Subject: Ride-on laser screed for our floor crews

We lay and repair concrete floors, and we build most of our site equipment ourselves. Our crews still level slabs by hand behind a string line, which is slow and hard on their backs. We want a small ride-on laser screed with a seat. In one pass it should strike off, level and compact a strip 2.5 m wide. We would build 60 a year.

It drives into the fresh concrete with its wheels on the base. Slabs are 80 to 200 mm thick, and the base is rarely flat. The finished surface should lie within 3 mm of the laser plane. We will keep our laser receivers: they run on 12 V, report over CAN and clamp to an upright 32 mm round post. There is no mains power at the pour.

The driver weighs up to 120 kg. Between bays the machine should travel at 40 m/min or more. It must turn between columns, with its outermost wheel inside a 3 m radius, and pass a door 3.2 m wide and 2.4 m high. It must stay parked on a 15 degree ramp with the driver aboard. Cranes lift it onto upper floors, so it needs its own lifting points and may weigh 1,100 kg at most.

It will be splashed with cement and hosed down every day. The emergency stop should follow ISO 13850, and the guards the safety distances of ISO 13857.

Our fitters repair machines on site with ordinary tools, so wearing parts should be ones that any supplier stocks. We aim to build each machine for 20,000 euros, bought parts included. How you make it, and where you buy, is up to you.

# The design

**Wheels in the wet slab**

The wheels stand on the base under up to 200 mm of concrete, so apart from the head only tyres and wheels may hang lower than that. I choose 670 mm tyres, 90 wide, which leave narrow ruts. The machine drives in, lowers the head and reverses, so the head at its front wipes out the ruts.

For steering I compare a rigid frame with steered wheels against a frame that bends in the middle. Steered wheels need driven swivel joints down in the concrete. A centre joint needs none, so it wins. The kingpin lies 780 behind the front axle and 565 ahead of the rear one. At 36 degrees the axle centres run on radii of 2,035 and 2,105 mm, so the rear wheels nearly follow the front ruts. The outermost tyre edge runs at 2,105 + 560 = 2,665 mm. A second pivot lets the frames roll 8 degrees each way, so all four wheels stay down on a poor base.

One 40/25 cylinder steers. Its lever about the kingpin is 158 mm at one lock and 352 at the other. At 95 bar it pushes 11.9 kN, which gives 1.9 kN m at the worse end.

With no mains and seven motions to power, I take one petrol engine and a hydraulic pump. The pump's limit of 50 l/min at 160 bar is 13.3 kW, or about 16 kW at the shaft; the engine gives 17, which leaves little for the alternator when both limits are reached at once. The alternator's draw must be worked out, and the pump's flow limit set to suit.

A large hydraulic motor could turn each wheel directly, but its shaft would carry the machine and its brake would need the full wheel torque. I use a stock 10:1 worm gearbox with a 40 cc motor instead. At 115 bar that motor makes 73 N m, or 732 at the wheel before losses; I count on 400. The hollow shaft's taper bearings carry the load, and on each front worm a 60 N m spring brake holds 600 N m at the wheel.

**Holding the head to the laser**

Drag from the plough sizes the lifts, not weight. Head and clinging concrete come to about 300 kg, or 1.5 kN a side. With all four wheels at their 500 N m peak and the plough stuck, the drag is 4 x 500 / 0.335 = 6.0 kN, or 3.0 kN a side. At full drop the plough's edge lies 762 mm below the lower guide bush.

Separate slides would take that moment, but they would hang in cement splash. I let the cylinder guide the head: one 35 mm rod of 42CrMo4 runs through bushed glands at both ends of each barrel. Stalled, it sees 2.98 kN x 762 mm / 4,209 mm³ = 540 MPa, against about 750 at yield. A 30 mm rod would see 858 and bend. Caught at one end, though, the plough puts 1.34 times its drag on the nearer rod, which then yields at 3.1 kN of drag: a lower travel pressure for screeding or a thicker rod must be worked out before release. The 63 bore follows from the rod, and at 60 bar lifts 12.9 kN.

Each lift has its own receiver on a 32 mm post that rises with its rod, 209 mm outboard, so each side is corrected close to where it is measured. The feet stand 1,590 apart. With one lift right up and the other right down they differ by 360 mm, and two fixed barrels would bind, since the sloping distance is 40 mm longer. The right barrel is therefore bolted into the cross beam and the left one swings on trunnions.

A cylinder on the top rail sets the head's pitch. Its lever is 179 mm, and the stalled drag needs 6.0 kN x 0.307 m = 1.8 kN m about the pitch pins. It gives 11.9 kN x 0.179 = 2.1.

The plough strikes off 20 mm above the finishing edge, and a 220 mm auger trims 7 above it. The auger's 125 cc motor delivers 190 N m through a chain coupling. I place that motor outside the housing's right end, where it can be changed without stripping the auger; the door has room for it.

The beam then compacts. An eccentric of 6.4 kg mm at 3,600 rpm shakes it with 0.9 kN, and twelve rubber mounts should keep that from the receivers, which a trial must show. A small 230 V motor on an inverter drives it, so no extra hoses run to the beam.

**What sixty a year allows**

Sixty machines pay for no dies or castings. Frames, bodies and head are laser-cut plate with straight bends, welded. The two frames are folded tubs, 700 wide and 5 mm thick; the panels are 2 mm sheet. Pins, axles and glands are turned. At the rod feet, trunnion cheeks and pitch lugs, two welded plates share a close-fitting pin, so they are reamed in line after welding. The cost aim also keeps special gears out: reducers, motors, pillow blocks and seals are catalogue sizes that fitters can buy anywhere.

**Hoses, wires and water**

The hoses to the rear frame pass under the centre joint in loops, with slack for steering. Those to the head go over the cross beam. Straight ends have swivel nuts, so nothing is twisted in fitting. The consoles are welded tight, with a foam gasket under each cover and grommets that grip each cable. Tubs and fuel bay have drains.

The stop button latches and has two contacts: one feeds the key switch, the other returns the relay coils. Pressed, it stops the engine, the springs brake the front wheels and check valves hold the rams.

**Building and mending it**

The front frame comes first, then the yoke, kingpin and rear frame. Carrier, valves and engine follow, then tanks, wheels, rear body and hood. The lifts go in next. The head is built on its own and hung on two foot pins. For service the hood opens 45 degrees, a hatch reaches the electrics, and a pin locks the frames straight.

**Against the brief**

- 2.5 m strip: met in width. The beam compacts 2,520, or 1,260 to each side, and the plough strikes off all of it, from 1,320 on the right to 1,340 on the left. If it ended 350 sooner, the auger alone would trim 210 of the strip, and the last 60 would be left to the beam. A pour must show where the surplus goes, with the auger's left end shut too. The flights end 180 short of the beam on the right and 60 on the left; if the beam can't level the plough's 20 mm there, they must grow.
- Slabs of 80 to 200 mm: met. The finishing edge travels from 60 below the wheels' footing to 300 above it, and the gear cases clear the base by 232. That is only 32 above the thickest slab, so higher heaps will touch them; can your crews rake those down first?
- Within 3 mm of the laser: to be tested.
- 40 m/min: met, 46 at 35 l/min, or 41 with a tenth lost to leakage.
- Turning inside 3 m: met, 2.67 m.
- Door: met, 2,746 wide, and 2,138 high with the lifts right up.
- Parking at 15 degrees: missed, as even a clean head leaves 3% in hand at most. With full tanks and the driver, 1,145 kg before hoses and cables, it takes 2.9 kN, or 487 N m at each front wheel, against 600 in the brake and 500 in the gearbox. Concrete clinging to the head, or a machine at the 1,100 kg limit, would take it past 500. The rear worms need the same brake: even 1,100 kg plus the driver then asks only 260 N m of each wheel. Their release hoses have to pass the centre joint, and a way that leaves slack at full lock and clears the other hoses is still to be worked out. Tyre grip on a wet ramp is to be tested.
- 1,100 kg: not shown yet. I estimate 850 kg, but the pieces as drawn add up to 979, or about 1,025 with full tanks. Hoses, cables and rear brakes come on top and must be added up, and the first machine must be weighed.
- Lifting points: three eyes, around the centre of mass; proof lift to be done.
- 120 kg driver: met. Even with the whole weight on one of the two seat rails, that rail sees about 123 MPa, against 235 at yield.
- Receivers: met, 12 V, CAN and 32 mm posts.
- No mains: met, the engine and its alternator power everything; screeding draws 58 of its 90 A.
- Uneven base: met up to a 140 mm step under one wheel, where the roll stops meet.
- Stock wearing parts: partly met. Tyres, drives, bearings and seals are stock items; plough, auger flights, beam sole and roll bushes are our own. The roll bushes must become a catalogue size, with the tube and its thrust faces worked out to suit; would you accept the other three as spares cut to our drawings?
- Ordinary tools: partly met. The lift glands need a pin spanner, which must come with each machine.
- Daily hosing: to be tested.
- ISO 13850: designed to it; the stop circuit is to be tested, also with the key held at start.
- ISO 13857: met at the belt from behind, where it runs 45 inside 7 mm slots and 20 is asked; reach through the openings in the floor is still to be checked. Missed at the auger, which is open below and at its left end, and at the centre joint, which has no outer guard and whose corners close at full lock. A footboard with walls protects the driver's feet, but bystanders must keep clear. The auger needs an end plate on the left and a switch that stops it when the head rises above the thickest slab; how the switch senses both lifts and cuts the auger's valve is still to be worked out. A fence would be crushed between the joint's corners, so warning signs must be stuck to its sides after painting, as on articulated loaders. That miss stays open: can you keep people away from the joint on your sites?
- 20,000 euros: not costed. Stock drives, folded plate and the absence of tooling serve it, but parts and hours must be priced before release.

Other weak spots are mine too. With the lifts at opposite ends the rod foot clears its neighbours by only about 2.5 mm, so room for weld beads and tolerances must be worked out. I estimate 316 MPa at the weld ends of the lug that carries the pitch cylinder on the top rail, with the plough stalled, close to yield for S355. Torn off, it would let the head swing: it must also reach down the rail's back and be welded there, and the stress worked out again. The beam's first bending mode, estimated at 48 Hz, must be measured against the 60 Hz drive. For road transport the head has to come off, because it is wider than an ordinary lorry.

The model that follows doesn't have the rear brakes, the auger's end plate and switch, the longer lug on the top rail, the catalogue roll bushes or the centre joint's warning signs yet. Don't release it for building before they are all in.

design.py (build123d, millimetres) builds the pieces and their assembly, and ends with product, the parts list, where each made piece names the folder of its shop programs. Its other words: bodies: what moves as one, the first standing still; joins: how the copies of a body hold; joints: a tree, each at 0 in the pose drawn; stops: copies that meet at the end of a range; loops: pins that close a linkage; couples: gears, screws, belts and cables; rolls: how it runs on the floor; cables: drawn only; order: each copy with the way it comes from, and how far; show: about six seconds of the product at work; along: threaded on before the wire is fixed; carries: the load of its use; yearly: how many are made in a year; spec: the ratings, loads, sizes and flows of such a product; drives: what moves each axis; tools: tool points with their payload; unit: two parts of one bought reducer or screw. Part 1 of 8:

FILE: design.py
"""Ride-on articulated laser screed with a 2.5 m head. x is the driver's left, y points rearward, the origin lies under the front axle."""

import math
from functools import cache

from build123d import *


# Wheels; places along an axle count outward from the middle of the tyre
TYRE_R, TYRE_W, TYRE_BORE, KNOB_H, KNOB_ROWS = 335, 90, 481, 12, 60  # the tyre is stretched onto its rim
TRACK, WHEELBASE = 1030, 1345
RIM_D, RIM_W, RIM_T, BEAD_D, BEAD_SPAN = 488, 76, 4, 14, 68
DISC_T, DISC_AT, WINDOWS, WINDOW_R = 8, -2, 6, (92, 205)
WHEEL_TURNS = (80, 12, 70, 110)
HUB_D, HUB_FROM, HUB_TO, HUB_FLANGE_D, HUB_FLANGE_T, WHEEL_PCD = 60, -62, 32, 130, 12, 96
AXLE_D, AXLE_COLLAR, AXLE_FROM, AXLE_TO, AXLE_THREAD, AXLE_PIN_AT = 35, 45, -218, 70, 24, 60
KEY_W, KEY_H, KEY_L, KEY_DEPTH, AXLE_KEYS = 10, 8, 80, 5, (-150, -17)  # DIN 6885
CROWN_D = 34  # DIN 935 M24
REDUCER_X, REDUCER_FACE, REDUCER_HUB, REDUCER_SPIGOT, REDUCER_PCD = 365, 65, 70, 110, 130  # size 090 worm reducer
WORM_RISE, WORM_FLANGE, WHEEL_RATIO = 90, 125, 10
WORM_END, BRAKE_FLANGE, BRAKE_FLANGE_T, BRAKE_PCD, BRAKE_PILOT, BRAKE_SHAFT = 112, 84, 10, 92, 50, 20  # at the worm's free end
BRAKE_D, BRAKE_L, BRAKE_PORT, WORM_COVER_T = 70, 72, (42, 0, 50), 4
SAE_A_PILOT, SAE_A_BOLTS, MOTOR_D, MOTOR_FLANGE, MOTOR_L, MOTOR_PORTS = 82.5, 106.4, 84, 14, 138, (55, 95)  # SAE A two-bolt flange
MOTOR_SHAFT, MOTOR_SHAFT_L, MOTOR_KEY = 25, 45, 8
PORT, PORT_DEPTH, HOSE_END_L = 16.7, 12, 45  # G3/8
MAIN_PORT, MAIN_DEPTH, MAIN_END_L = 26.4, 16, 55  # G3/4
BIG_PORT, BIG_END_L = 33, 55  # M33 x 2
HOSE_ELBOW, MAIN_ELBOW = (28, 55), (35, 70)  # from the port's face to the hose's axis, and along that to the hose
NIPPLE_END, SWIVEL_NUT, CONE_DEPTH = 16, (7, 20), 3  # from the port's face

# Frames
FRAME_W, FRAME_H, FRAME_T, FRAME_BEND, FRAME_Z = 700, 104, 5, 6, 472
FLOOR, SILL, WALL = FRAME_Z + FRAME_T, FRAME_Z + FRAME_H, FRAME_W / 2 - FRAME_T
FRONT_NOSE, FRONT_TAIL, REAR_NOSE, REAR_TAIL, JOINT_PLATE_T = -270, 645, 915, 1735, 10
TAIL_BOX_L, TAIL_BOX_T, WEB_T = 60, 4, 20
BULKHEAD_T, BULKHEAD_TOP = 4, 790
HANGER_T, HANGER_W, AXLE_TUBE, AXLE_TUBE_Y, AXLE_TUBE_Z = 20, 230, 50, 90, 355
HANGER_X = REDUCER_X - REDUCER_FACE - HANGER_T
POST_T, POST_FOOT, PANEL_TOP = 6, 490, 870
FRONT_POSTS, REAR_POSTS, POST_SCREWS = (-150, 110), (1200, 1700), (700, 858)
SEAM_Y, SEAM_PITCH, SEAM_SCREWS = 467, 46, (623, 858)
STRIP_X, STRIP_W, STRIP_T, STRIP_BOLTS, FRAME_GUSSET_Y, FRAME_GUSSET = 195, 30, 6, (492, 536), 1245, (85, 92, 6)

# Centre joint
KINGPIN_Y, KINGPIN_D, KINGPIN_FLATS, STEER, ROLL = 780, 35, 46, 36, 8
HEADSTOCK_D, HEADSTOCK_Z, HEADSTOCK_L, GUSSET_T = 90, 420, 190, 12
TAPER_D, TAPER_W, TAPER_CUP, CUP_DEPTH, LIP_SEAL_W, SPACER_D = 72, 18.25, 15, 28, 8, 50  # 30207
YOKE_T, YOKE_GAP, YOKE_BACK, YOKE_BACK_T, YOKE_HALF = 15, 7, 85, 20, 130
YOKE_LOW, YOKE_HIGH = HEADSTOCK_Z - YOKE_GAP, HEADSTOCK_Z + HEADSTOCK_L + YOKE_GAP
GUSSETS_Z, GUSSET_ROOT, HORN_FACE = (FRAME_Z, SILL - GUSSET_T - 4), 120, (100, 128)  # the stretch of the yoke's back that meets the gussets' horns at full lock
LOCK_AT, LOCK_D, LOCK_LUG_Z, LOCK_LUG_W = (110, -15), 25, 490, 50  # the frame lock's pin counts from the kingpin
LOCK_CLIP = GUSSETS_Z[1] + GUSSET_T - GUSSETS_Z[0] + 2.5
FOOTBOARD_HALF, FOOTBOARD_TOE, FOOTBOARD_HEEL, TOE_BOARD_H, HEEL_WALL_H = 135, -25, 265, 90, 22  # from the kingpin
BEARER, BEARER_X, BEARER_BOLTS = (20, 16), 65, (30, 70)
FOOTBOARD_Z = YOKE_HIGH + YOKE_T + BEARER[1]
CONE_BACK = CUP_DEPTH - TAPER_W
KINGPIN_SLEEVE_L = CONE_BACK + YOKE_GAP + YOKE_T + 3
KINGPIN_GRIP = YOKE_HIGH + YOKE_T - (YOKE_LOW - YOKE_T - 3)
ROLL_Z, SPINDLE_D, SPINDLE_HEAD, ROLL_TUBE_D, ROLL_TUBE_Y, ROLL_TUBE_L = 524, 65, (100, 12), 85, 890, 170
BUSH_D, BUSH_L, BUSH_RIM, BUSH_FLANGE, ROLL_STOP_X, ROLL_STOP_D, ROLL_BULKHEAD_Y, YOKE_EYE_Y = 73, 45, 84, 4.8, 100, 25, 1040, 850
WASH_HOLE_D, WASH_HOLES_X = 55, range(125, 300, 85)  # in the roll bulkhead, to hose the box out
SPINDLE_L = ROLL_TUBE_L + 10.2
RAM_BORE, RAM_ROD, RAM_TUBE, RAM_PIN, RAM_EYE, RAM_EYE_W, RAM_DEAD = 40, 25, 50, 20, 40, 25, 175
STEER_Z, STEER_BASE, STEER_TIP, STEER_SPACER = 385, (215, 165), (300, 975), (188, 930)
STEER_STROKE, STEER_DEAD, STEER_GUIDE = 360, 240, 40  # the frame's stops meet before either end of the stroke
LUG_T, LUG_GAP, RAM_NECK, RAM_PISTON, CIRCLIP_GROOVE, CIRCLIP_W = 10, 26, 38, 32, 19, 1.3  # DIN 471
RAM_GRIP, YOKE_GRIP, PIN_FLOAT = LUG_GAP + 2 * LUG_T, LUG_GAP + LUG_T + YOKE_T, 0.6
PIN_WASHER = 3 + PIN_FLOAT  # the room between the last lug and the circlip

# Power unit and valves
MOUNT_D, MOUNT_H, MOUNT_PLATE, MOUNT_STUD = 50, 30, 3, 28
ENGINE_Y, ENGINE_FEET, ENGINE_FOOT_T, CRANK_H, CRANK_D, BELL_PCD = 210, [(x, y) for x in (-155, 155) for y in (50, 200)], 14, 133, 25.4, 165
CRANK_Z = FLOOR + MOUNT_H + CRANK_H
BELL_L, SAE_B_PILOT, SAE_B_BOLTS, PUMP_L, PUMP_HALF, PUMP_PORT_AT, PUMP_SHAFT = 130, 101.6, 146, 200, 70, 150, 22.22  # SAE J744 B: two-bolt flange, 7/8 inch keyed shaft
EXHAUST, EXHAUST_D, EXHAUST_SCREW_X, TAIL_PIPE_X, TAIL_PIPE_WALL = (160, 805), 32, -220, (-205, -360), 1.4
FUEL_INLET, PUMP_DRAIN, PUMP_SENSE = (-143, 170, -70), (-58, 25, 30), (0, -81, 90)
ALTERNATOR_AT, ALTERNATOR_FACE, ALTERNATOR_D, ALTERNATOR_L, ALTERNATOR_EARS = (-269, 40), 360, 114, 125, 72  # from the engine's origin
ALTERNATOR_SWING = (-5, 7)  # degrees about its lower bolt: the belt's path goes from 778 to 808
ENGINE_PAD, ENGINE_PAD_BOLTS, ALTERNATOR_BRACKET_T = -195, [(218, 5), (218, 75)], 8
CRANK_PULLEY, ALTERNATOR_PULLEY, PULLEY_AT, PULLEY_W, BELT_W, BELT_T = 100, 56, 374, 18, 14, 4  # 4PK790, on a path of 791
VALVE_X, VALVE_Y, VALVE_PITCH, VALVE_SECTIONS, VALVE_H, VALVE_PORT_X = 215, -170, 42, 6, 100, 25
VALVE_FEET = [(x, y) for x in (-25, 25) for y in (-33, 255)]
VALVE_INLET, VALVE_RETURN, VALVE_SENSE = (0, -45, 50), (0, 170, 0), (-50, 260, 82)
DIVIDER_Y, DIVIDER_HALF, DIVIDER_L, DIVIDER_H, DIVIDER_FEET = 20, 90, 80, 62, [(x, y) for x in (-70, 70) for y in (-20, 20)]
DIVIDER_OUTLETS, DIVIDER_INLETS, DIVIDER_BRAKES = [(x, z) for x in (-66, -22, 22, 66) for z in (-46, -18)], [(-28, -37), (2, -37)], [(68, -47), (-68, -47)]
FRONT_WAY, REAR_WAY, RAM_WAY, NOSE_WAY = (-260, -96, -40, 195, 30), (-105, 90, 1130, 1340, 30), (100, 240, 120, 198, 16), (145, 270, 668, 773, 20)  # openings for the hoses
SUMP_WAY, PLUG_WINDOW = (-80, 80, 290, 380, 30), (130, 220, 40)
TRIM_T, TRIM_LIP = 4, 2.5

# Hood
SKIN, SKIN_BEND = 2, 3
EDGE_BREAK = 0.3  # brushed onto the cut edges of plates, panels and tubes too large for the tumbler, before they are painted
PANEL_X = WALL + SKIN
HOOD_HALF, HOOD_TOP, HOOD_TOP_HALF, HOOD_CREASE, HOOD_HEM, HOOD_REAR = 365, 970, 290, 910, 848, 650
HOOD_BROW, HOOD_CHIN, HOOD_PIVOT, HOOD_BOSS_L, HOOD_OPENS = (-20, 970), (-310, 800), (-365, 770), 24.5, 45
HOOD_SLOPE = math.atan2(HOOD_BROW[1] - HOOD_CHIN[1], HOOD_BROW[0] - HOOD_CHIN[0])
HOOD_REST, BUMPER_H, BUMPER_X = 880, 10, 240
VENTS, MESH_LAP, MESH_PITCH = {"large": (142, 420, 590, 730), "small": (-100, 70, 590, 700)}, 10, 10
GUARD_SLOT, GUARD_PITCH, GUARD_COUNT, GUARD_Z = (75, 7), (93, 13), (5, 18), 715  # ISO 13857 asks 20 behind a slot of 7; the belt runs 45 behind them
LAMP_X, LAMP_W, LAMP_H, LAMP_DEEP, LAMP_Y, LAMP_Z, LAMP_LEAD, LAMP_HOLE = 133, 105, 54, 38, -214, 889, 32, 22
HANDLE_Y, HANDLE_L, INTAKE_AT, INTAKE_NECK = 600, 112, (-225, 420), 60
STAY_X, STAY_EYE_W, STAY_LUG_H, STAY_FOOT_Z, STAY_HEAD_Y, STAY_STROKE = 286, 10, 88, 855, 10, 250

# Rear body
DECK_Z, BODY_TOE, BODY_BROW, BODY_HEEL, BODY_TAIL = 925, 1058, 1165, 1740, 1800
HATCH_HALF, HATCH_FROM, HATCH_TO, HATCH_SCREWS = 235, 18, 335, [(x, s) for x in (-221, 221) for s in (35, 175, 300)]
GRILLE, GRILLE_SCREWS = (1245, 1660, 583, 862), [(y, z) for y in (1259, 1646) for z in (597, 705, 813)]
LEDGE_SCREWS = [(x, ROLL_BULKHEAD_Y - JOINT_PLATE_T / 2) for x in (177, -177)]
SLOT_L, SLOT_W, SLOT_FIRST, SLOT_PITCH, SLOT_COUNT, SLOT_STAGGER = 60, 11, (1305, 610), (93, 25), (4, 10), 14
TAPPING_PILOT = 3.8
CONSOLE_W, CONSOLE_Z, CONSOLE_R, CONSOLE_NOSE, CONSOLE_L = 144, 975, 70, 1130, 475
COVER_SCREWS = [(-60, 0)] + [(y, z) for y in (30, 245, 460) for z in (60, -60)]
COVER_RIM, COVER_FRAME_T, GASKET_T, GASKET_GAP = 15, 4, 3, 2  # the cover stops on the console's edge, with the foam squeezed by a third
SKIRT, SKIRT_X, SKIRT_SCREWS, TAB_T, TAB_DROP = (130, 470, 22), 60, (295, 455), 5, 11
CONSOLE_BOLTS, CONSOLE_BOLT_Z, BRACKET_SHEET, DOUBLER_T = (1290, 1430), 880, 4, 8
JOYSTICK_AT, STOP_AT, SWITCHES_AT, LOOM_AT, LOOM_UP, LOOM_HOLE = 75, 405, range(140, 365, 44), (408, 435), 10, 46
LOOMS = ({"stop": (9, -9, 6), "key": (-8, -6, 7), "left stick": (-4, 8, 5)},  # each cable's place in a console's entry, and its size
         {"supply": (10, -6, 8), "valves": (-7, -6, 12), "bus": (11, 4, 7), "seat": (-7, 8, 5), "inverter": (2, 1, 5), "left stick": (4, 13, 5), "lamps": (-14, 2, 5)})
KEY_AT, ISOLATOR_AT, CABLE_KNOBS = (150, 35), (-290, 170), [(-312, 270), (-266, 270)]  # on the left console's cheek, and beside the hatch
SEAT_Y, SEAT_BOLTS, SEAT_RAILS, SEAT_LEAN, ARMREST_X = 1355, (-150, 150), (1230, 1480), 10, 239
OIL_TANK, TANK_FOOT_T, TANK_FEET, TANK_BOLTS = (-335, 0, 1390, 1725, 340), 12, (-260, -70), (1420, 1695)
OIL_FILLER, OIL_RETURN, OIL_OUTLET, OIL_DRAIN, OIL_PLUG, FILLER_D = (-270, 1675), (-120, 1670), (-75, 525), (-25, 590), (-170, 1540), 50
BAFFLE_Y, BAFFLE_W, BAFFLE_H, FILTER_D, FILTER_PORT = 1600, 270, 260, 92, (0, -55, 34)
FUEL_AT, FUEL_TANK, FUEL_FEET, FUEL_NECK, FUEL_OUTLET = (176, 1651), (298, 156, 438), [(x, y) for x in (-70, 120) for y in (-45, 45)], 20, (-116, 0)  # 14 of room on each side
TANK_PAD, TANK_PAD_Z = (30, 100, 20), 790  # width, height and free thickness
FUEL_WALL, TAP_THREAD, TAP_SPIGOT, TAP_LEAD = (11, 1566), 14, (0, -38, -40), (48, -15, -40)
COOLER_AT, COOLER_FEET, COOLER_PORTS = (298, 1410), [(-26, -120), (-26, 120)], (125, 335)
BATTERY_AT, BATTERY, BATTERY_BOLT_X, BATTERY_FRAME_T = (-220, 1255), (175, 242, 190), 98, 10  # case L2
EARTH_AT = (BATTERY_BOLT_X, -100)  # on the battery's frame
FUSE_BOX_AT, INVERTER_AT, BOX_FEET = (180, 1150), (174, 1320), [(-60, 0), (60, 0)]
BOARD, BOARD_CORNER, BOARD_AT, BOARD_HOLES, BOARD_STAND = (160, 100, 1.6), 3, 290, [(x, y) for x in (-75, -35, 35, 75) for y in (-45, 45)], 8
BOARD_TERMINALS = {"supply": (-70, -25), "bus": (-70, 5), "left stick": (-70, 28), "seat": (-62, 42), "inverter": (-48, 42), "switches": (10, 42), "right stick": (70, 25), "valves": (0, -40)}
BOARD_SWITCHES = 4  # auger, vibrator, laser levelling, pitch

# Carrier and lifts
ARM_T, ARM_BOLTS, DECK_PLATE = 10, [(y, z) for y in (-245, -195, -100) for z in (503, 550)], (-450, -318, 796)
LIFT_X, LIFT_Y, LIFT_DOWN, LIFT_UP = 795, -635, 105, 255
CROSS_W, CROSS_H, CROSS_T, CROSS_Z, CROSS_HALF, CROSS_END, CHEEK_T, CLAMP_SHIM_T = 120, 90, 5, 747, 715, 850, 10, 2
CROSS_CAP_T, TRUNNION_BUSH = 10, (28, 11.5, 35, 1.5)  # the bush's outside, length, flange and wall
TIE_BOLT = (-500, 780)  # its free end anchors the hoses' ties
CROSS_TOP, COLLAR_W, CLAMP_W = CROSS_Z + CROSS_H / 2, CROSS_W - 2 * CHEEK_T - 2 * TRUNNION_BUSH[3] - 0.4, CROSS_W - 2 * CHEEK_T - 2 * CLAMP_SHIM_T
COLLAR_H, CLAMP_T, CLAMP_BOLTS = 55, 20, [(x, z) for x in (-38, 38) for z in (-27, 27)]
TRUNNION_D, TRUNNION_BOSS, TRUNNION_BOSS_L, TRUNNION_L, TRUNNION_HEAD = 25, 50, 16, 39, (32, 3)
KEEPER_AT = 7  # a spring pin through boss and pin; its place counts from the boss's face
SPRING_PIN_D = 6  # nominal diameter: that of the drilled hole
SPRING_PIN_L = 40  # length
SPRING_PIN_WALL = 1.2  # wall thickness
SPRING_PIN_CHAMFER = 1.3  # length of the tapered ends
SPRING_PIN_SLOT = 0.72  # slot width, fitted
BARREL_D, BARREL_BORE, BARREL_Z, BARREL_L = 73, 63, 708, 597
GLAND_THREAD, GLAND_THREAD_L, GLAND_L, GLAND_FLANGE = 66, 20, 80, 10  # M66 x 1.5
ROD_D, ROD_FOOT, ROD_TOP = 35, 421, 1448
PISTON_L, PISTON_Z, PISTON_PIN, PISTON_PIN_AT, PISTON_RING_AT = 72, BARREL_Z + GLAND_L + LIFT_DOWN + 2, 8, 14, 52
PISTON_PIN_L, PISTON_PIN_WALL, PISTON_PIN_CHAMFER, PISTON_PIN_SLOT = 50, 1.5, 1.8, 0.96  # ISO 8752
PISTON_NECK, PISTON_LAND = 54, (22, 58)  # its necks leave the ports open at both ends of the stroke
SEAL_GROOVE, SEAL_W, SEAL_AT, WIPER_GROOVE, WIPER_W, WIPER_AT, WIPER_MOUTH, O_RING_AT, PISTON_GROOVE, PISTON_SEAL_W, SQUEEZE = 45, 7.5, 2, 43, 5, -8, 40.5, 40, 53, 11.6, 1.4
GUIDE_D, GUIDE_L, GUIDE_AT, GLAND_LIP = 39, 30, 14, ROD_D + 1
PORT_BLOCK, PORT_BLOCK_Z, LIFT_PORTS, PIPE_D, PIPE_OFF, PIPE_SOCKET = (44, 30, 70), 893, (-17, 17), 12, 17, 4
ELBOW, ELBOW_W, ELBOW_DEEP, ELBOWS_Z = 20, 22, 28, (807, 1216)  # the lower one stands 13 above the clamp collar
OFFSET_L, OFFSET_T, MAST_D, MAST_L = 209, 10, 32, 416
RECEIVER_W, RECEIVER_DEEP, RECEIVER_H, RECEIVER_Z, RECEIVER_OFF, KNOB_Z = 104, 62, 248, 1635, 72, 122
STAND_HALF, STAND_H, STAND_W, STAND_BOLT_X, JUNCTION, JUNCTION_SCREW_X, JUNCTION_GLAND_X = 55, 103, 70, 75, (116, 80, 55), 34, 10
COUPLER_X, COUPLER_PITCH, COUPLER_RISE, CLAMP_PLATE_T = -135, 44, 16, 8

# Head
PITCH_Z, PITCH, RAIL, RAIL_HALF, RAIL_BAR, RAIL_BAR_L = 372, 5, 70, 645, 40, 210
FOOT_HALF, FOOT_CHEEK_T, FOOT_TOP_Z, FOOT_TOP_T, FOOT_BUSH = 25, 10, 417, 15, (23, 20)  # clear of bar and bracket with one lift right up and the other right down
FOOT_GRIP = RAIL_BAR + 1 + 2 * FOOT_CHEEK_T
HANGER_FACE, HEAD_BRACKET_T, PITCH_PIN_D, PITCH_PIN_L, PITCH_CLIP, PITCH_SCREW = 846, 8, 20, 23, 14, 10
HEAD_BRACKET_PEAK = 31  # above the pitch pin, before it is rounded
HOUSING_FRONT, HOUSING_REAR, HOUSING_TOP, HOUSING_HEM, HOUSING_BACK_HEM = -745, -475, 310, 114, 220
HOUSING_RIGHT, HOUSING_LEFT, HOUSING_T, HOUSING_BEND, END_PLATE_T = -1260, 1340, 4, 5, 8
RIBS_X, RIB_T, RIB_H = (-1040, -350, 350, 1040), 6, 9
PAD, PAD_T, PAD_SPAN = (690, 902, 254), 10, 105
PAD_BOLTS, PAD_SCREWS = [(886, k * PAD_SPAN) for k in (-1, 0, 1)], [(765, k * PAD_SPAN) for k in (-1, 1)]
AUGER_Y, AUGER_Z, AUGER_D, AUGER_TUBE, AUGER_WALL, AUGER_FROM, AUGER_TO = -610, 162.4, 220, 120, 3, -1095, 1215  # cuts 7 above the beam's toe, with a 20 mm stone's room to the walls
FLIGHT_T, FLIGHT_PITCH, FLIGHT_TURNS, FLIGHTS, AUGER_CAP_T, CAP_SPAN, STUB_D, JOURNAL = 4, 152, 5, 3, 12, 140, 45, 35
PILLOW_H, PILLOW_BOLTS, PILLOW_X, PILLOW_SHORT, PILLOW_RING = 47.6, 127, (-1140, 1283), 17.5, 42.9  # UCP207
PACKER_T, SHIM_T, SADDLE, SADDLE_T, CRUSH_D, COUPLING_L, STUB_KEY_L = 30, 3, (60, 60, 250), 4, 22, 88, 40
PLOUGH, PLOUGH_T, PLOUGH_BOLTS, PLOUGH_BOLT_Z, PLOUGH_RIBS = (-1320, 1340, 65, 362), 5, range(-1020, 1200, 310), 258, range(-1317, 1340, 663)  # strikes off 20 above the beam's toe
DEFLECTOR_ROOT, DEFLECTOR_KNEE, DEFLECTOR_L, DEFLECTOR_ANGLE, DEFLECTOR_Z = -1080, -1185, 235, 42, (126, 296)
DEFLECTOR_BOLTS = [(x, z) for x in (-1100, -1148) for z in (152, 236)]
GAUGE_X, GAUGE_Z, GAUGE_BOLTS, GAUGE_BAR, GAUGE_L, GAUGE_ROD_L, GAUGE_DROP = 1290, 164, [(32, -17), (32, 17)], 24, 70, 140, 72
BEAM_HALF, BEAM_TOE, BEAM_WALL, BEAM_BACK, BEAM_Z, BEAM_DECK, BEAM_TOP, BEAM_T = 1260, -1011, -968, -762, 45, 93, 120, 3
BEAM_HEEL, BEAM_RISE = -807, 9  # the leading edge rides above the trailing one
BRACKET_X, BRACKET_MOUNTS, BRACKET_T, BRACKET_GAP, BRACKET_TIP = 680, [(x, z) for x in (-74, 74) for z in (160, 260)], 8, 54, -988
LINK_X, LINK_W, LINK_T, LINK_Z, LINK_END, LINK_MOUNTS, BLOCK, BLOCK_BOLTS = 655, 130, 6, 128, -790, (-945, -838), (25, 120), (-45, 45)
LEVER_X, LEVER_TIP, LEVER_BOLTS, LEVER_HOLE, LEVER_T = -400, (-820, 412), [(-716, 412), (-722, 368)], 12.1, 10
LEVER_LUG_NOSE, LEVER_LUG_Z, LEVER_LUG_JAW, LEVER_LUG_ROOT = 75, (345, 435), 60, 5  # the jaw lies on the rail's top
PITCH_STROKE, PITCH_LUG, PITCH_RIB = 50, (-790, 165), (28, 18)  # the rib's depth on the wall and on the roof
CRADLE_HALF, CRADLE_BLOCK_X, CRADLE_BLOCKS_Y, CRADLE_MID, CRADLE_T, CRADLE_TOP = 185, 127, (-945, -785), -865, 6, 398
CRADLE_BACK, CRADLE_BACK_T, STRUT_X, STRUT_T, STRUT_STUD = -767, 10, 150, 8, (-824, 306)
CRADLE_SCREWS = [(-775, 378), (-710, 378)]
VIBRATOR_Y, VIBRATOR_Z, VIBRATOR_H, VIBRATOR_D, VIBRATOR_L, VIBRATOR_SHAFT = -816, 225, 63, 122, 190, 11  # IEC frame 63
VIBRATOR_FEET = [(x, y) for x in (-50, 50) for y in (-40, -120)]
TERMINAL_GLAND = (88, -70)
ECCENTRIC_R, ECCENTRIC_HUB, ECCENTRIC_T, GUARD_D = 46, 31, 20, 114  # 6.4 kg mm: 0.9 kN at 3600 rpm, a quarter above the beam's first bending mode
BALL_BORE, BALL_D, BALL_W, BALL_AT, BALL_SHOULDER = 20, 47, 14, 5, 41  # 6204; its place counts from the cradle's back
DRIVE_ARM_T, DRIVE_ARM_AT, DRIVE_R, DRIVE_PIN, DRIVE_BUSH = 15, 7, 35, 6, 12
SENSOR_AT, SENSOR_SCREWS = (60, -530), [(-30, 0), (30, 0)]

# Threads: size: pitch, across flats, bolt head, nut, washer outside and thickness
METRIC = {3: (0.5, 5.5, 2, 2.4, 7, 0.5), 5: (0.8, 8, 3.5, 4.7, 10, 1), 6: (1, 10, 4, 5.2, 12, 1.6), 8: (1.25, 13, 5.3, 6.8, 16, 1.6), 10: (1.5, 16, 6.4, 8.4, 20, 2),
          12: (1.75, 18, 7.5, 10.8, 24, 2.5), 14: (2, 21, 8.8, 12.8, 28, 2.5), 16: (2, 24, 10, 14.8, 30, 3), 20: (2.5, 30, 12.5, 18, 37, 3), 24: (3, 36, 15, 21.5, 44, 4)}

UP, DOWN, LEFT, RIGHT, AFT, FORE = (0, 0, 1), (0, 0, -1), (1, 0, 0), (-1, 0, 0), (0, 1, 0), (0, -1, 0)
STANDING = (Align.CENTER, Align.CENTER, Align.MIN)


# ---------------------------------------------------------------- drawing aids

def toward(at, way, x=None):
    """A place whose z axis points that way."""
    return Location(Plane(origin=at, z_dir=way, x_dir=x or (AFT if abs(way[0]) > 0.9 else LEFT)))


def side(x, y=0, z=0):
    """The place of a plate drawn as seen from the left, with its right face at x."""
    return toward((x, y, z), LEFT)


def sides(x, thick, y=0, z=0):
    """Left and right plate, with their inner faces at x."""
    return [side(x, y, z), side(-x - thick, y, z)]


def front(y, x=0, z=0):
    """The place of a plate drawn as seen from the front, with its rear face at y."""
    return toward((x, y, z), FORE)


def polar(radius, count, start=45):
    return [(radius * math.cos(a), radius * math.sin(a)) for a in (math.radians(start + 360 * k / count) for k in range(count))]


def rounded_face(points, radii):
    face = Face(Wire.make_polygon(points))
    for point, radius in zip(points, radii):
        if radius:
            face = face.fillet_2d(radius, [face.vertices().sort_by_distance(point)[0]])
    return face


def outline(*corners, mode=Mode.ADD):
    """Draws a closed outline in the open sketch; a third number rounds that corner."""
    if sum(a[0] * b[1] - a[1] * b[0] for a, b in zip(corners, corners[1:] + corners[:1])) < 0:
        corners = corners[::-1]
    add(rounded_face([Vector(*c[:2]) for c in corners], [c[2] if len(c) > 2 else 0 for c in corners]), mode=mode)


def panel(x0, x1, y0, y1, radius=0, mode=Mode.ADD):
    outline((x0, y0, radius), (x1, y0, radius), (x1, y1, radius), (x0, y1, radius), mode=mode)


def holes(d, centres):
    with Locations(*centres):
        Circle(d / 2, mode=Mode.SUBTRACT)


def bent(corners, thick, radius):
    """Draws the section of a folded sheet; the metal lies to the left of the line through the corners."""
    points = [Vector(*c) for c in corners]
    ways = [(b - a).normalized() for a, b in zip(points, points[1:])]
    near, far = [], []
    for point, before, after in zip(points, ways[:1] + ways, ways + ways[-1:]):
        turn = before.cross(after).Z
        across = Vector(0, 0, 1).cross(before + after) * (thick / (1 + before.dot(after)))
        radii = (0, 0) if abs(turn) < 1e-9 else (radius + thick, radius) if turn > 0 else (radius, radius + thick)
        near.append((point.X, point.Y, radii[0]))
        far.append((point.X + across.X, point.Y + across.Y, radii[1]))
    outline(*near, *far[::-1])


def folded(facets, thick, radius):
    """Adds a sheet whose outer facets are given, each anticlockwise from outside; a shared edge is a bend, a fourth number rounds a corner."""
    points = [[Vector(*c[:3]) for c in facet] for facet in facets]
    faces = [rounded_face(p, [c[3] if len(c) > 3 else 0 for c in facet]) for p, facet in zip(points, facets)]
    normals = [face.normal_at() for face in faces]
    for i, j, a, b in [(i, j, a, b) for i, p in enumerate(points) for j in range(i) for a, b in zip(p, p[1:] + p[:1]) if a in points[j] and b in points[j]]:
        way, angle = (b - a).normalized(), normals[i].get_angle(normals[j])
        setback, spans = (radius + thick) * math.tan(math.radians(angle / 2)), []
        for k, inward in ((i, normals[i].cross(way)), (j, way.cross(normals[j]))):
            p, q = a - way * 4 * setback, b + way * 4 * setback
            faces[k] = (faces[k] - Face(Wire.make_polygon([p - inward, q - inward, q + inward * setback, p + inward * setback]))).face()
            spans.append(sorted((Vector(v) - a).dot(way) for v in faces[k].vertices() if abs((Vector(v) - a).dot(inward) - setback) < 1e-4))
        start = a + normals[i].cross(way) * setback
        p, q = start + way * max(s[0] for s in spans), start + way * min(s[-1] for s in spans)
        strip = Face(Wire.make_polygon([p, q, q - normals[i] * thick, p - normals[i] * thick]))
        revolve(strip, Axis(start - normals[i] * (radius + thick), normals[i].cross(normals[j])), angle)
    for face, normal in zip(faces, normals):
        extrude(face, thick, dir=-normal)


def cut_edges(sheet, thick):
    """The edges of a sheet's outline and openings on both its sides, without bend lines and screw holes."""
    normals = {}
    for face in sheet.faces():
        for edge in face.edges():
            normals.setdefault(edge, []).append(face.normal_at(edge @ 0.5))
    return ShapeList(edge for edge, pair in normals.items() if pair[0].dot(pair[-1]) < 0.5 and abs(edge.length - thick) > 1e-3 and not edge.is_closed)


def break_edges(edges, size):
    """A size of 0 leaves the blank as the laser cuts it."""
    if size:
        chamfer(edges, size)


def turned(*corners, mode=Mode.ADD):
    """Revolves the half section (diameter, z) about z; a third number chamfers that corner."""
    points, section = [Vector(c[0] / 2, 0, c[1]) for c in corners], []
    for corner, before, point, after in zip(corners, points[-1:] + points, points, points[1:] + points[:1]):
        section += [point + (p - point).normalized() * corner[2] for p in (before, after)] if len(corner) > 2 else [point]
    revolve(Face(Wire.make_polygon(section)), Axis.Z, mode=mode)


def boss(d, at, way, length, mode=Mode.ADD):
    with Locations(toward(at, way)):
        Cylinder(d / 2, length, align=STANDING, mode=mode)


def bore(d, at, way, depth):
    boss(d, at, way, depth, Mode.SUBTRACT)


def drilled(d, at, way, depth):
    """A blind hole with the drill's point."""
    bore(d, at, way, depth)
    with Locations(toward(at, way) * Pos(0, 0, depth)):
        Cone(d / 2, 0, 0.3 * d, align=STANDING, mode=Mode.SUBTRACT)


def tapped(d, at, way, depth):
    """A blind thread, drilled three pitches deeper."""
    bore(d, at, way, depth)
    drilled(d - METRIC[d][0], at, way, depth + 3 * METRIC[d][0])


def block(x0, x1, y0, y1, z0, z1, radius=0, along=None, mode=Mode.ADD):
    """A box between those faces, with all edges rounded or those along one axis."""
    box = Solid.make_box(x1 - x0, y1 - y0, z1 - z0, Plane((x0, y0, z0)))
    add(box.fillet(radius, box.edges().filter_by(along) if along else box.edges()) if radius else box, mode=mode)


def hexagon(flats, z, height, mode=Mode.ADD):
    extrude(Face(Wire.make_polygon([(x, y, z) for x, y in polar(flats / math.sqrt(3), 6, 0)])), height, dir=UP, mode=mode)


def keyway(width, depth, length, shaft_d, z):
    """A round-ended keyway on the +x side of a shaft along z."""
    block(shaft_d / 2 - depth, shaft_d, -width / 2, width / 2, z - length / 2 + width / 2, z + length / 2 - width / 2, mode=Mode.SUBTRACT)
    for end in (-1, 1):
        bore(width, (shaft_d / 2 - depth, 0, z + end * (length - width) / 2), LEFT, shaft_d)


@cache
def ring(outside, inside, length):
    with BuildPart() as part:
        with BuildSketch():
            Circle(outside / 2)
            Circle(inside / 2, mode=Mode.SUBTRACT)
        extrude(amount=length)
    return part.part


def box_section(width, height, wall):
    RectangleRounded(width, height, 2 * wall)
    RectangleRounded(width - 2 * wall, height - 2 * wall, wall, mode=Mode.SUBTRACT)


# ---------------------------------------------------------------- standard parts

@cache
def make_bolt(d, length):  # ISO 4017
    _, flats, head, *_ = METRIC[d]
    with BuildPart() as bolt:
        hexagon(flats, 0, head)
        turned((0, 0), (1.16 * flats, 0), (1.16 * flats, 0.85 * head), (0.96 * flats, head), (0, head), mode=Mode.INTERSECT)
        turned((0, 0), (d, 0), (d, -length, 0.6), (0, -length))
    return bolt.part


@cache
def make_cap_screw(d, length):  # ISO 4762
    with BuildPart() as screw:
        turned((0, d), (1.5 * d, d, 0.1 * d), (1.5 * d, 0), (d, 0), (d, -length, 0.6), (0, -length))
        hexagon(0.83 * d, 0.45 * d, d, Mode.SUBTRACT)
    return screw.part


@cache
def make_button_screw(d, length):  # ISO 7380
    with BuildPart() as screw:
        turned((0, 0.55 * d), (0.75 * d, 0.55 * d), (1.35 * d, 0.35 * d), (1.75 * d, 0.08 * d), (1.75 * d, 0), (d, 0), (d, -length, 0.1 * d), (0, -length))
        hexagon(0.62 * d, 0.2 * d, d, Mode.SUBTRACT)
    return screw.part


@cache
def make_pan_screw(d, length, point=0.5):  # ISO 7045, and tapping screws
    with BuildPart() as screw:
        turned((0, 0.8 * d), (1.2 * d, 0.8 * d), (1.88 * d, 0.42 * d), (1.88 * d, 0), (d, 0), (d, point - length), (d - point, -length), (0, -length))
        with Locations(Pos(0, 0, 0.8 * d), Pos(0, 0, 0.8 * d) * Rot(0, 0, 90)):
            Box(d, 0.2 * d, 0.8 * d, mode=Mode.SUBTRACT)
    return screw.part


@cache
def make_threaded_rod(d, length):
    with BuildPart() as rod:
        turned((0, 0), (d, 0, 0.6), (d, -length, 0.6), (0, -length))
    return rod.part


@cache
def make_set_screw(d, length):  # ISO 4026
    with BuildPart() as screw:
        turned((0, 0), (d, 0), (d, -length, 0.6), (0, -length))
        hexagon(d / 2, -0.4 * length, length, Mode.SUBTRACT)
    return screw.part


@cache
def make_dowel(d, length):  # ISO 2338
    with BuildPart() as pin:
        turned((0, 0), (d, 0, 0.1 * d), (d, length, 0.1 * d), (0, length))
    return pin.part


@cache
def make_nut(d):  # ISO 4032
    _, flats, _, height, *_ = METRIC[d]
    with BuildPart() as nut:
        hexagon(flats, 0, height)
        turned((d, 0), (flats, 0), (1.16 * flats, 0.1 * height), (1.16 * flats, 0.9 * height), (flats, height), (d, height), mode=Mode.INTERSECT)
    return nut.part


@cache
def make_lock_nut(d):  # ISO 7040
    _, flats, _, height, *_ = METRIC[d]
    with BuildPart() as nut:
        add(make_nut(d))
        turned((d, height), (0.94 * flats, height), (0.94 * flats, height + 0.2 * d), (0.8 * flats, height + 0.3 * d), (d, height + 0.3 * d))
    return nut.part


@cache
def make_castle_nut():  # DIN 935 M24
    _, flats, *_ = METRIC[AXLE_THREAD]
    body, height, slot = 19, 27, 5.5
    with BuildPart() as nut:
        hexagon(flats, 0, height)
        turned((AXLE_THREAD, 0), (flats, 0), (1.16 * flats, 2), (1.16 * flats, body - 2), (CROWN_D, body), (CROWN_D, height, 0.5), (AXLE_THREAD, height), mode=Mode.INTERSECT)
        with Locations(*[Rot(0, 0, turn) for turn in (0, 60, 120)]):
            block(-flats, flats, -slot / 2, slot / 2, body, height, mode=Mode.SUBTRACT)
    return nut.part


@cache
def make_thin_nut(d):  # ISO 4035
    with BuildPart() as nut:
        hexagon(METRIC[d][1], 0, d / 2)
        bore(d, (0, 0, 0), UP, d / 2)
    return nut.part


def make_washer(d):  # ISO 7089
    return ring(METRIC[d][4], d + (1 if d > 10 else 0.5), METRIC[d][5])


@cache
def make_panel_nut(d, height=5):
    with BuildPart() as nut:
        hexagon(1.2 * d + 1, 0, height)
        bore(d, (0, 0, 0), UP, height)
    return nut.part


@cache
def make_shoulder_screw(d, length, thread, thread_l):  # ISO 7379
    with BuildPart() as screw:
        turned((0, 0.7 * d), (1.5 * d, 0.7 * d, 1), (1.5 * d, 0), (d, 0), (d, -length), (thread, -length), (thread, -length - thread_l, 0.6), (0, -length - thread_l))
        hexagon(d / 2, 0.3 * d, d, Mode.SUBTRACT)
    return screw.part


@cache
def make_key():  # DIN 6885 A
    with BuildPart() as key:
        with BuildSketch():
            SlotOverall(KEY_L, KEY_W)
        extrude(amount=KEY_H)
    return key.part


@cache
def make_circlip():  # DIN 471, 20 x 1.2
    inner, lug, wide, gap, back = CIRCLIP_GROOVE / 2, 4, 4, 3.6, 2.6
    across = (gap + wide) / 2
    with BuildPart() as clip:
        with BuildSketch() as flat:
            with Locations((0, 0.2 * back)):
                Circle(inner + 0.8 * back)
            with Locations((-across, -0.6 * inner), (across, -0.6 * inner)):
                Rectangle(wide, inner + lug, align=(Align.CENTER, Align.MAX))
            Circle(inner + lug, mode=Mode.INTERSECT)
            Circle(inner, mode=Mode.SUBTRACT)
            Rectangle(gap, inner + 2 * lug, align=(Align.CENTER, Align.MAX), mode=Mode.SUBTRACT)
            fillet(flat.vertices(), 0.15 * back)
            holes(2, [(s * across, -math.sqrt((inner + lug - 2) ** 2 - across ** 2)) for s in (-1, 1)])
        extrude(amount=1.2)
    return clip.part


@cache
def make_r_clip(d=4, length=78, pin=RAM_PIN):  # DIN 11024, on a pin that lies along z
    grip, loop, bend, y = (pin + d) / 2 + 0.05, 2.4 * d, 2 * d, 3.2 * d
    x = math.sqrt((grip + bend) ** 2 - y ** 2)
    back = -x - math.sqrt((bend + loop) ** 2 - (y - loop) ** 2)
    f, g, tip = loop / (loop + bend), grip / (grip + bend), length + back - loop - d / 2
    with BuildPart() as clip:
        with BuildLine() as wire:
            Line((tip, 0), (back, 0))
            a = TangentArc((back, 0), (back + f * (-x - back), loop + f * (y - loop)), tangent=(-1, 0))
            b = TangentArc(a @ 1, (-g * x, g * y), tangent=a % 1)
            c = TangentArc(b @ 1, (g * x, g * y), tangent=b % 1)
            TangentArc(c @ 1, (x + 0.77 * bend, y - 0.64 * bend), tangent=c % 1)  # the lip
        with BuildSketch(Plane((tip, 0, 0), z_dir=RIGHT)):
            Circle(d / 2)
        sweep(path=wire.line)
        chamfer(clip.faces().filter_by(Plane.YZ).sort_by(Axis.X)[-1].edges(), 0.2 * d)
    return clip.part


@cache
def make_grease_nipple():  # DIN 71412 A, M6
    with BuildPart() as nipple:
        hexagon(7, 0, 3)
        turned((0, -5.5), (6, -5.5), (6, 1), (4.5, 4), (4.5, 6), (6.5, 8, 1), (4, 10.5), (0, 10.5))
    return nipple.part


def ferrule(thread, start, end):
    turned((0, start), (thread + 4.5, start, 1), (thread + 4.5, end, 2), (0, end))


def port_stud(thread, top=11, collar=8):
    turned((0, -11), (thread, -11, 1), (thread, top), (0, top))
    hexagon(thread + 5.3, 0, collar)


def cone_seat(thread, mode):  # 60 degrees, BS 5200
    way = HOSE_WAYS[thread]
    turned((0, NIPPLE_END - CONE_DEPTH), (way, NIPPLE_END - CONE_DEPTH), (way + 2 * (CONE_DEPTH + 1) * math.tan(math.radians(30)), NIPPLE_END + 1), (0, NIPPLE_END + 1), mode=mode)


HOSE_WAYS = {PORT: 9, MAIN_PORT: 15, BIG_PORT: 25}  # the bore through a fitting


@cache
def make_adaptor(thread=PORT):
    """Is screwed into its port before the hose comes."""
    with BuildPart() as adaptor:
        port_stud(thread, NIPPLE_END, SWIVEL_NUT[0] - 1)
        cone_seat(thread, Mode.SUBTRACT)
        bore(HOSE_WAYS[thread], (0, 0, -11), UP, NIPPLE_END + 11)
    return adaptor.part


@cache
def make_hose_end(thread=PORT, length=HOSE_END_L):  # its nut turns on the tail and draws the cone into the adaptor, so that the hose isn't twisted; drawn as one
    start, top = SWIVEL_NUT
    with BuildPart() as end:
        hexagon(thread + 5.3, start, top - start)
        boss(thread - 2, (0, 0, top), UP, 1)
        ferrule(thread, top + 1, length)
        bore(thread, (0, 0, start), UP, NIPPLE_END + 1 - start)
        cone_seat(thread, Mode.ADD)
        bore(HOSE_WAYS[thread], (0, 0, start), UP, length)
    return end.part


@cache
def make_hose_elbow(thread=PORT, elbow=HOSE_ELBOW):
    """Screws down into its port; the hose leaves toward +x."""
    rise, reach = elbow
    with BuildPart() as end:
        port_stud(thread)
        block(-thread / 2 - 1, thread / 2 + 1, -thread / 2 - 1, thread / 2 + 1, 10, rise + thread / 2 + 1, 3)
        boss(thread, (0, 0, rise), LEFT, reach)
        with BuildPart(mode=Mode.PRIVATE) as sleeve:
            ferrule(thread, reach - 34, reach)
        add(side(0, 0, rise) * sleeve.part)
        bore(HOSE_WAYS[thread], (0, 0, -11), UP, rise + 11 + HOSE_WAYS[thread] / 2 + 1)
        bore(HOSE_WAYS[thread] - 0.5, (0, 0, rise), LEFT, reach)
    return end.part


@cache
def make_mount_rubber():
    with BuildPart() as rubber:
        turned((0, MOUNT_PLATE), (MOUNT_D, MOUNT_PLATE), (MOUNT_D - 3, MOUNT_H / 2), (MOUNT_D, MOUNT_H - MOUNT_PLATE), (0, MOUNT_H - MOUNT_PLATE))
        bore(16, (0, 0, 0), UP, 14)
    return rubber.part


@cache
def make_mount_nut_plate():
    with BuildPart() as plate:
        turned((10, 0), (MOUNT_D, 0), (MOUNT_D, MOUNT_PLATE), (16, MOUNT_PLATE), (16, 14), (10, 14))
    return plate.part


@cache
def make_mount_stud_plate():
    with BuildPart() as plate:
        turned((0, MOUNT_H - MOUNT_PLATE), (MOUNT_D, MOUNT_H - MOUNT_PLATE), (MOUNT_D, MOUNT_H), (10, MOUNT_H), (10, MOUNT_H + MOUNT_STUD, 0.6), (0, MOUNT_H + MOUNT_STUD))
    return plate.part


@cache
def make_ram_barrel(stroke, guide=0):
    """A welded 40/25 cylinder with its gland longer by guide: its rear pin lies along y, the rod points to +x, the ports face +z."""
    nose, floor = RAM_DEAD + stroke + guide - RAM_NECK, RAM_NECK + 14
    with BuildPart() as barrel:
        boss(RAM_TUBE, (RAM_NECK, 0, 0), LEFT, nose - RAM_NECK)
        chamfer(barrel.edges().filter_by(GeomType.CIRCLE), 2)
        ram_eye(0, RAM_NECK + 1)
        for x in ram_ports(stroke):
            boss(25, (x, 0, 0), UP, RAM_TUBE / 2 + 10)
            bore(PORT, (x, 0, RAM_TUBE / 2 + 10), DOWN, PORT_DEPTH)
        bore(RAM_BORE, (floor, 0, 0), LEFT, stroke + RAM_PISTON)
        bore(RAM_ROD + 0.1, (floor, 0, 0), LEFT, nose)
    return barrel.part


@cache
def make_ram_rod(stroke, dead=RAM_DEAD):
    floor, eye = RAM_NECK + 14, dead + stroke
    with BuildPart() as rod:
        boss(RAM_BORE - 0.1, (floor, 0, 0), LEFT, RAM_PISTON)
        boss(RAM_ROD, (floor, 0, 0), LEFT, eye - floor - 22)
        ram_eye(eye, -25)
    return rod.part


def ram_eye(x, neck):
    boss(RAM_EYE, (x, -RAM_EYE_W / 2, 0), AFT, RAM_EYE_W)
    block(min(x, x + neck), max(x, x + neck), -RAM_EYE_W / 2, RAM_EYE_W / 2, -16, 16)
    bore(RAM_PIN + 0.02, (x, -RAM_EYE_W / 2, 0), AFT, RAM_EYE_W)  # bushed


def ram_ports(stroke):
    return RAM_NECK + 18, RAM_NECK + 42 + stroke

@cache
def make_orbital_motor(ears=0):
    """The flange's face lies on z = 0 with its ears at that angle, the shaft points to +z, the ports face +x."""
    with BuildPart() as motor:
        with BuildSketch(Plane.XY.rotated((0, 0, ears))):
            Circle(44)
            outline((-88, 0, 14), (0, -46, 44), (88, 0, 14), (0, 46, 44))
            holes(13, polar(SAE_A_BOLTS / 2, 2, 0))
        extrude(amount=-MOTOR_FLANGE)
        turned((0, 6), (SAE_A_PILOT, 6, 1), (SAE_A_PILOT, 0), (74, 0), (74, -36), (MOTOR_D - 1, -40), (MOTOR_D - 1, -112), (MOTOR_D - 4, -113), (MOTOR_D + 2, -115), (MOTOR_D + 2, 5 - MOTOR_L, 3), (0, 5 - MOTOR_L))
        block(0, MOTOR_D / 2, -20, 20, -111, -39, 4, Axis.X)
        for x, y in polar(31, 7, 0):
            boss(12, (x, y, 5 - MOTOR_L), DOWN, 5)  # tie bolts
        for z in MOTOR_PORTS:
            bore(PORT, (MOTOR_D / 2, 0, -z), RIGHT, PORT_DEPTH)
        bore(MOTOR_SHAFT + 5.1, (0, 0, 6), DOWN, 36)
        bore(44, (0, 0, -30), DOWN, 85)
    return motor.part


@cache
def make_orbital_shaft():
    with BuildPart() as shaft:
        turned((0, -114.9), (43.9, -114.9), (43.9, -30.1), (MOTOR_SHAFT + 5, -30.1), (MOTOR_SHAFT + 5, 8), (MOTOR_SHAFT, 8), (MOTOR_SHAFT, MOTOR_SHAFT_L, 1), (0, MOTOR_SHAFT_L))
        block(0, MOTOR_SHAFT / 2 + 3, -MOTOR_KEY / 2, MOTOR_KEY / 2, 11, MOTOR_SHAFT_L - 3)
    return shaft.part


# ---------------------------------------------------------------- wheels

@cache
def make_tyre():
    crown, bead = TYRE_R - KNOB_H, RIM_D / 2 + BEAD_D
    with BuildPart() as tyre:
        with BuildSketch(Plane.XZ):
            half = [(TYRE_BORE / 2, (BEAD_SPAN - BEAD_D) / 2), (bead + 0.2, (BEAD_SPAN - BEAD_D) / 2), (bead + 0.2, 37), (285, TYRE_W / 2 - 1, 40), (crown - 7, 38, 14)]
            outline(*half, (crown + 2, 0, 120), *[(c[0], -c[1], *c[2:]) for c in half[::-1]])
        revolve(axis=Axis.Z)
        knobs = [(0, 0, 0, 22, TYRE_R), (0.5, 19, 14, 17, TYRE_R - 2), (0.5, -19, -14, 17, TYRE_R - 2), (0, 37, 32, 17, TYRE_R - 7), (0, -37, -32, 17, TYRE_R - 7)]  # step, across, lean, width, top
        with BuildPart(mode=Mode.PRIVATE) as row:
            for step, across, lean, width, top in knobs:
                with Locations(Rot(0, 0, step * 360 / KNOB_ROWS) * Pos(top - 0.2, 0, across) * Rot(0, -lean, 0)):
                    Box(KNOB_H + 6, 19, width, align=(Align.MAX, Align.CENTER, Align.CENTER))
        with PolarLocations(0, KNOB_ROWS):
            add(row.part, clean=False)
    return tyre.part


@cache
def make_wheel_disc(edge_break=EDGE_BREAK):
    inner, outer = WINDOW_R
    with BuildPart() as disc:
        with BuildSketch():
            Circle(RIM_D / 2 - RIM_T - 0.1)
            with PolarLocations(0, WINDOWS):
                outline((inner, -23, 12), (outer - 10, -78, 26), (outer + 3, 0, 150), (outer - 10, 78, 26), (inner, 23, 12), mode=Mode.SUBTRACT)
            holes(HUB_D + 0.4, [(0, 0)])
            holes(13, polar(WHEEL_PCD / 2, 4))
        extrude(amount=DISC_T)
        break_edges(cut_edges(disc, DISC_T), edge_break)  # the windows
    return disc.part


def make_rim():
    with BuildPart() as rim:
        add(ring(RIM_D, RIM_D - 2 * RIM_T, RIM_W))
        chamfer(rim.edges().filter_by(GeomType.CIRCLE), EDGE_BREAK)
    return rim.part


@cache
def make_rim_bead():
    with BuildPart() as bead:
        Torus((RIM_D + BEAD_D) / 2, BEAD_D / 2)
    return bead.part


@cache
def make_hub():
    with BuildPart() as hub:
        turned((AXLE_D, HUB_FROM, 1), (HUB_D, HUB_FROM, 1), (HUB_D, HUB_TO, 2), (AXLE_D, HUB_TO, 1))
        block(0, AXLE_D / 2 + 3.3, -KEY_W / 2, KEY_W / 2, HUB_FROM, HUB_TO, mode=Mode.SUBTRACT)
    return hub.part


@cache
def make_hub_flange():
    with BuildPart() as flange:
        with BuildSketch():
            Circle(HUB_FLANGE_D / 2)
            holes(HUB_D + 0.3, [(0, 0)])
            holes(12, polar(WHEEL_PCD / 2, 4))
        extrude(amount=HUB_FLANGE_T)
    return flange.part


@cache
def make_axle():
    seat, tight, shoulder = AXLE_D - 0.04, AXLE_D + 0.02, REDUCER_X + REDUCER_HUB - TRACK / 2  # m6 under the hub
    with BuildPart() as axle:
        turned((0, AXLE_FROM), (seat, AXLE_FROM, 1), (seat, shoulder), (AXLE_COLLAR, shoulder, 1), (AXLE_COLLAR, HUB_FROM, 1), (tight, HUB_FROM), (tight, HUB_TO - 4, 1),
               (19.5, HUB_TO - 4), (19.5, HUB_TO + 2), (AXLE_THREAD, HUB_TO + 2), (AXLE_THREAD, AXLE_TO, 2), (0, AXLE_TO))
        for z in AXLE_KEYS:
            keyway(KEY_W, KEY_DEPTH, KEY_L, AXLE_D, z)
        tapped(12, (0, 0, AXLE_FROM), UP, 26)
        bore(4.5, (-15, 0, AXLE_PIN_AT), LEFT, 30)
    return axle.part


def make_axle_washer():
    return ring(50, 13, 6)


@cache
def make_reducer_case():
    """The output lies along x through the origin, the worm above it along y."""
    with BuildPart() as case:
        block(-58, 58, -103, 103, -103, 60, 26, Axis.X)
        block(-46, 46, -96, 103, 40, 134, 22, Axis.Y)
        for x in (-58, 42):
            block(x, x + 16, -103, 103, -103, -70, 3, Axis.X)  # feet
        for z in range(-60, 50, 22):
            block(-40, 40, -108, 108, z, z + 5)  # cooling ribs
        boss(160, (-REDUCER_FACE, 0, 0), LEFT, 2 * REDUCER_FACE)
        boss(REDUCER_SPIGOT, (-REDUCER_FACE - 3, 0, 0), LEFT, 2 * REDUCER_FACE + 6)
        block(-64, 64, 103, WORM_FLANGE, WORM_RISE - 44, WORM_RISE + 44, 30, Axis.Y)
        block(-BRAKE_FLANGE / 2, BRAKE_FLANGE / 2, -WORM_END, -70, WORM_RISE - BRAKE_FLANGE / 2, WORM_RISE + BRAKE_FLANGE / 2, 8, Axis.Y)
        bore(142, (-20, 0, 0), LEFT, 40)
        bore(55.1, (-REDUCER_HUB, 0, 0), LEFT, 2 * REDUCER_HUB)
        bore(40.1, (0, -WORM_END, WORM_RISE), AFT, WORM_END + WORM_FLANGE)
        bore(BRAKE_PILOT + 0.05, (0, -WORM_END, WORM_RISE), AFT, 4)
        bore(52, (0, 56, WORM_RISE), AFT, 15)
        bore(SAE_A_PILOT + 0.1, (0, WORM_FLANGE, WORM_RISE), FORE, 7)
        for at, way in REDUCER_SCREWS:
            bore(10, at, way, 20)
        for x in (-1, 1):
            bore(12, (x * SAE_A_BOLTS / 2, WORM_FLANGE, WORM_RISE), FORE, 20)
        for at in BRAKE_SCREWS:
            bore(8, at, AFT, 16)
    return case.part


REDUCER_SCREWS = [((x * REDUCER_FACE, y, z), (-x, 0, 0)) for x in (-1, 1) for y, z in polar(REDUCER_PCD / 2, 4)]
BRAKE_SCREWS = [(x, -WORM_END, WORM_RISE + z) for x, z in polar(BRAKE_PCD / 2, 4)]


@cache
def make_reducer_wheel():
    with BuildPart() as wheel:
        turned((AXLE_D, -REDUCER_HUB), (55, -REDUCER_HUB), (55, -19.9), (139, -19.9), (139, 19.9), (55, 19.9), (55, REDUCER_HUB), (AXLE_D, REDUCER_HUB))
        block(0, AXLE_D / 2 + 3.3, -KEY_W / 2, KEY_W / 2, -REDUCER_HUB, REDUCER_HUB, mode=Mode.SUBTRACT)
    return wheel.part


@cache
def make_reducer_worm():
    """Drawn in the motor's frame; it has a keyed socket at each end."""
    end = WORM_FLANGE + WORM_END - 5
    with BuildPart() as worm:
        turned((MOTOR_SHAFT + 0.04, 8), (40, 8), (40, 54.1), (51, 54.1), (51, 68.9), (40, 68.9), (40, end), (BRAKE_SHAFT + 0.04, end), (BRAKE_SHAFT + 0.04, end - 32), (0, end - 32), (0, 48), (MOTOR_SHAFT + 0.04, 48))
        block(0, MOTOR_SHAFT / 2 + 3.3, -MOTOR_KEY / 2, MOTOR_KEY / 2, 8, 48, mode=Mode.SUBTRACT)
        block(0, BRAKE_SHAFT / 2 + 2.8, -3, 3, end - 32, end, mode=Mode.SUBTRACT)
    return worm.part


def brake_flange():
    RectangleRounded(BRAKE_FLANGE, BRAKE_FLANGE, 8)
    holes(9, polar(BRAKE_PCD / 2, 4))


@cache
def make_brake_case():
    """The flange's face lies on z = 0 and the body along +z; the release port faces +x."""
    with BuildPart() as case:
        with BuildSketch():
            brake_flange()
        extrude(amount=BRAKE_FLANGE_T)
        turned((0, -3), (BRAKE_PILOT, -3, 0.5), (BRAKE_PILOT, 0), (BRAKE_D, 0), (BRAKE_D, BRAKE_L, 3), (0, BRAKE_L))
        boss(28, BRAKE_PORT, RIGHT, 20)
        bore(PORT, BRAKE_PORT, RIGHT, PORT_DEPTH)
        bore(25.1, (0, 0, -3), UP, 17)
        bore(60, (0, 0, 14), UP, 22)
    return case.part


@cache
def make_brake_discs():  # the pack is drawn as one
    with BuildPart() as discs:
        turned((0, -35), (BRAKE_SHAFT, -35, 1), (BRAKE_SHAFT, -4), (25, -4), (25, 14.1), (59, 14.1), (59, 35.9), (0, 35.9))
        block(0, BRAKE_SHAFT / 2 + 2.5, -3, 3, -32, -7)
    return discs.part


@cache
def make_worm_cover():
    with BuildPart() as cover:
        with BuildSketch():
            brake_flange()
        extrude(amount=WORM_COVER_T)
    return cover.part
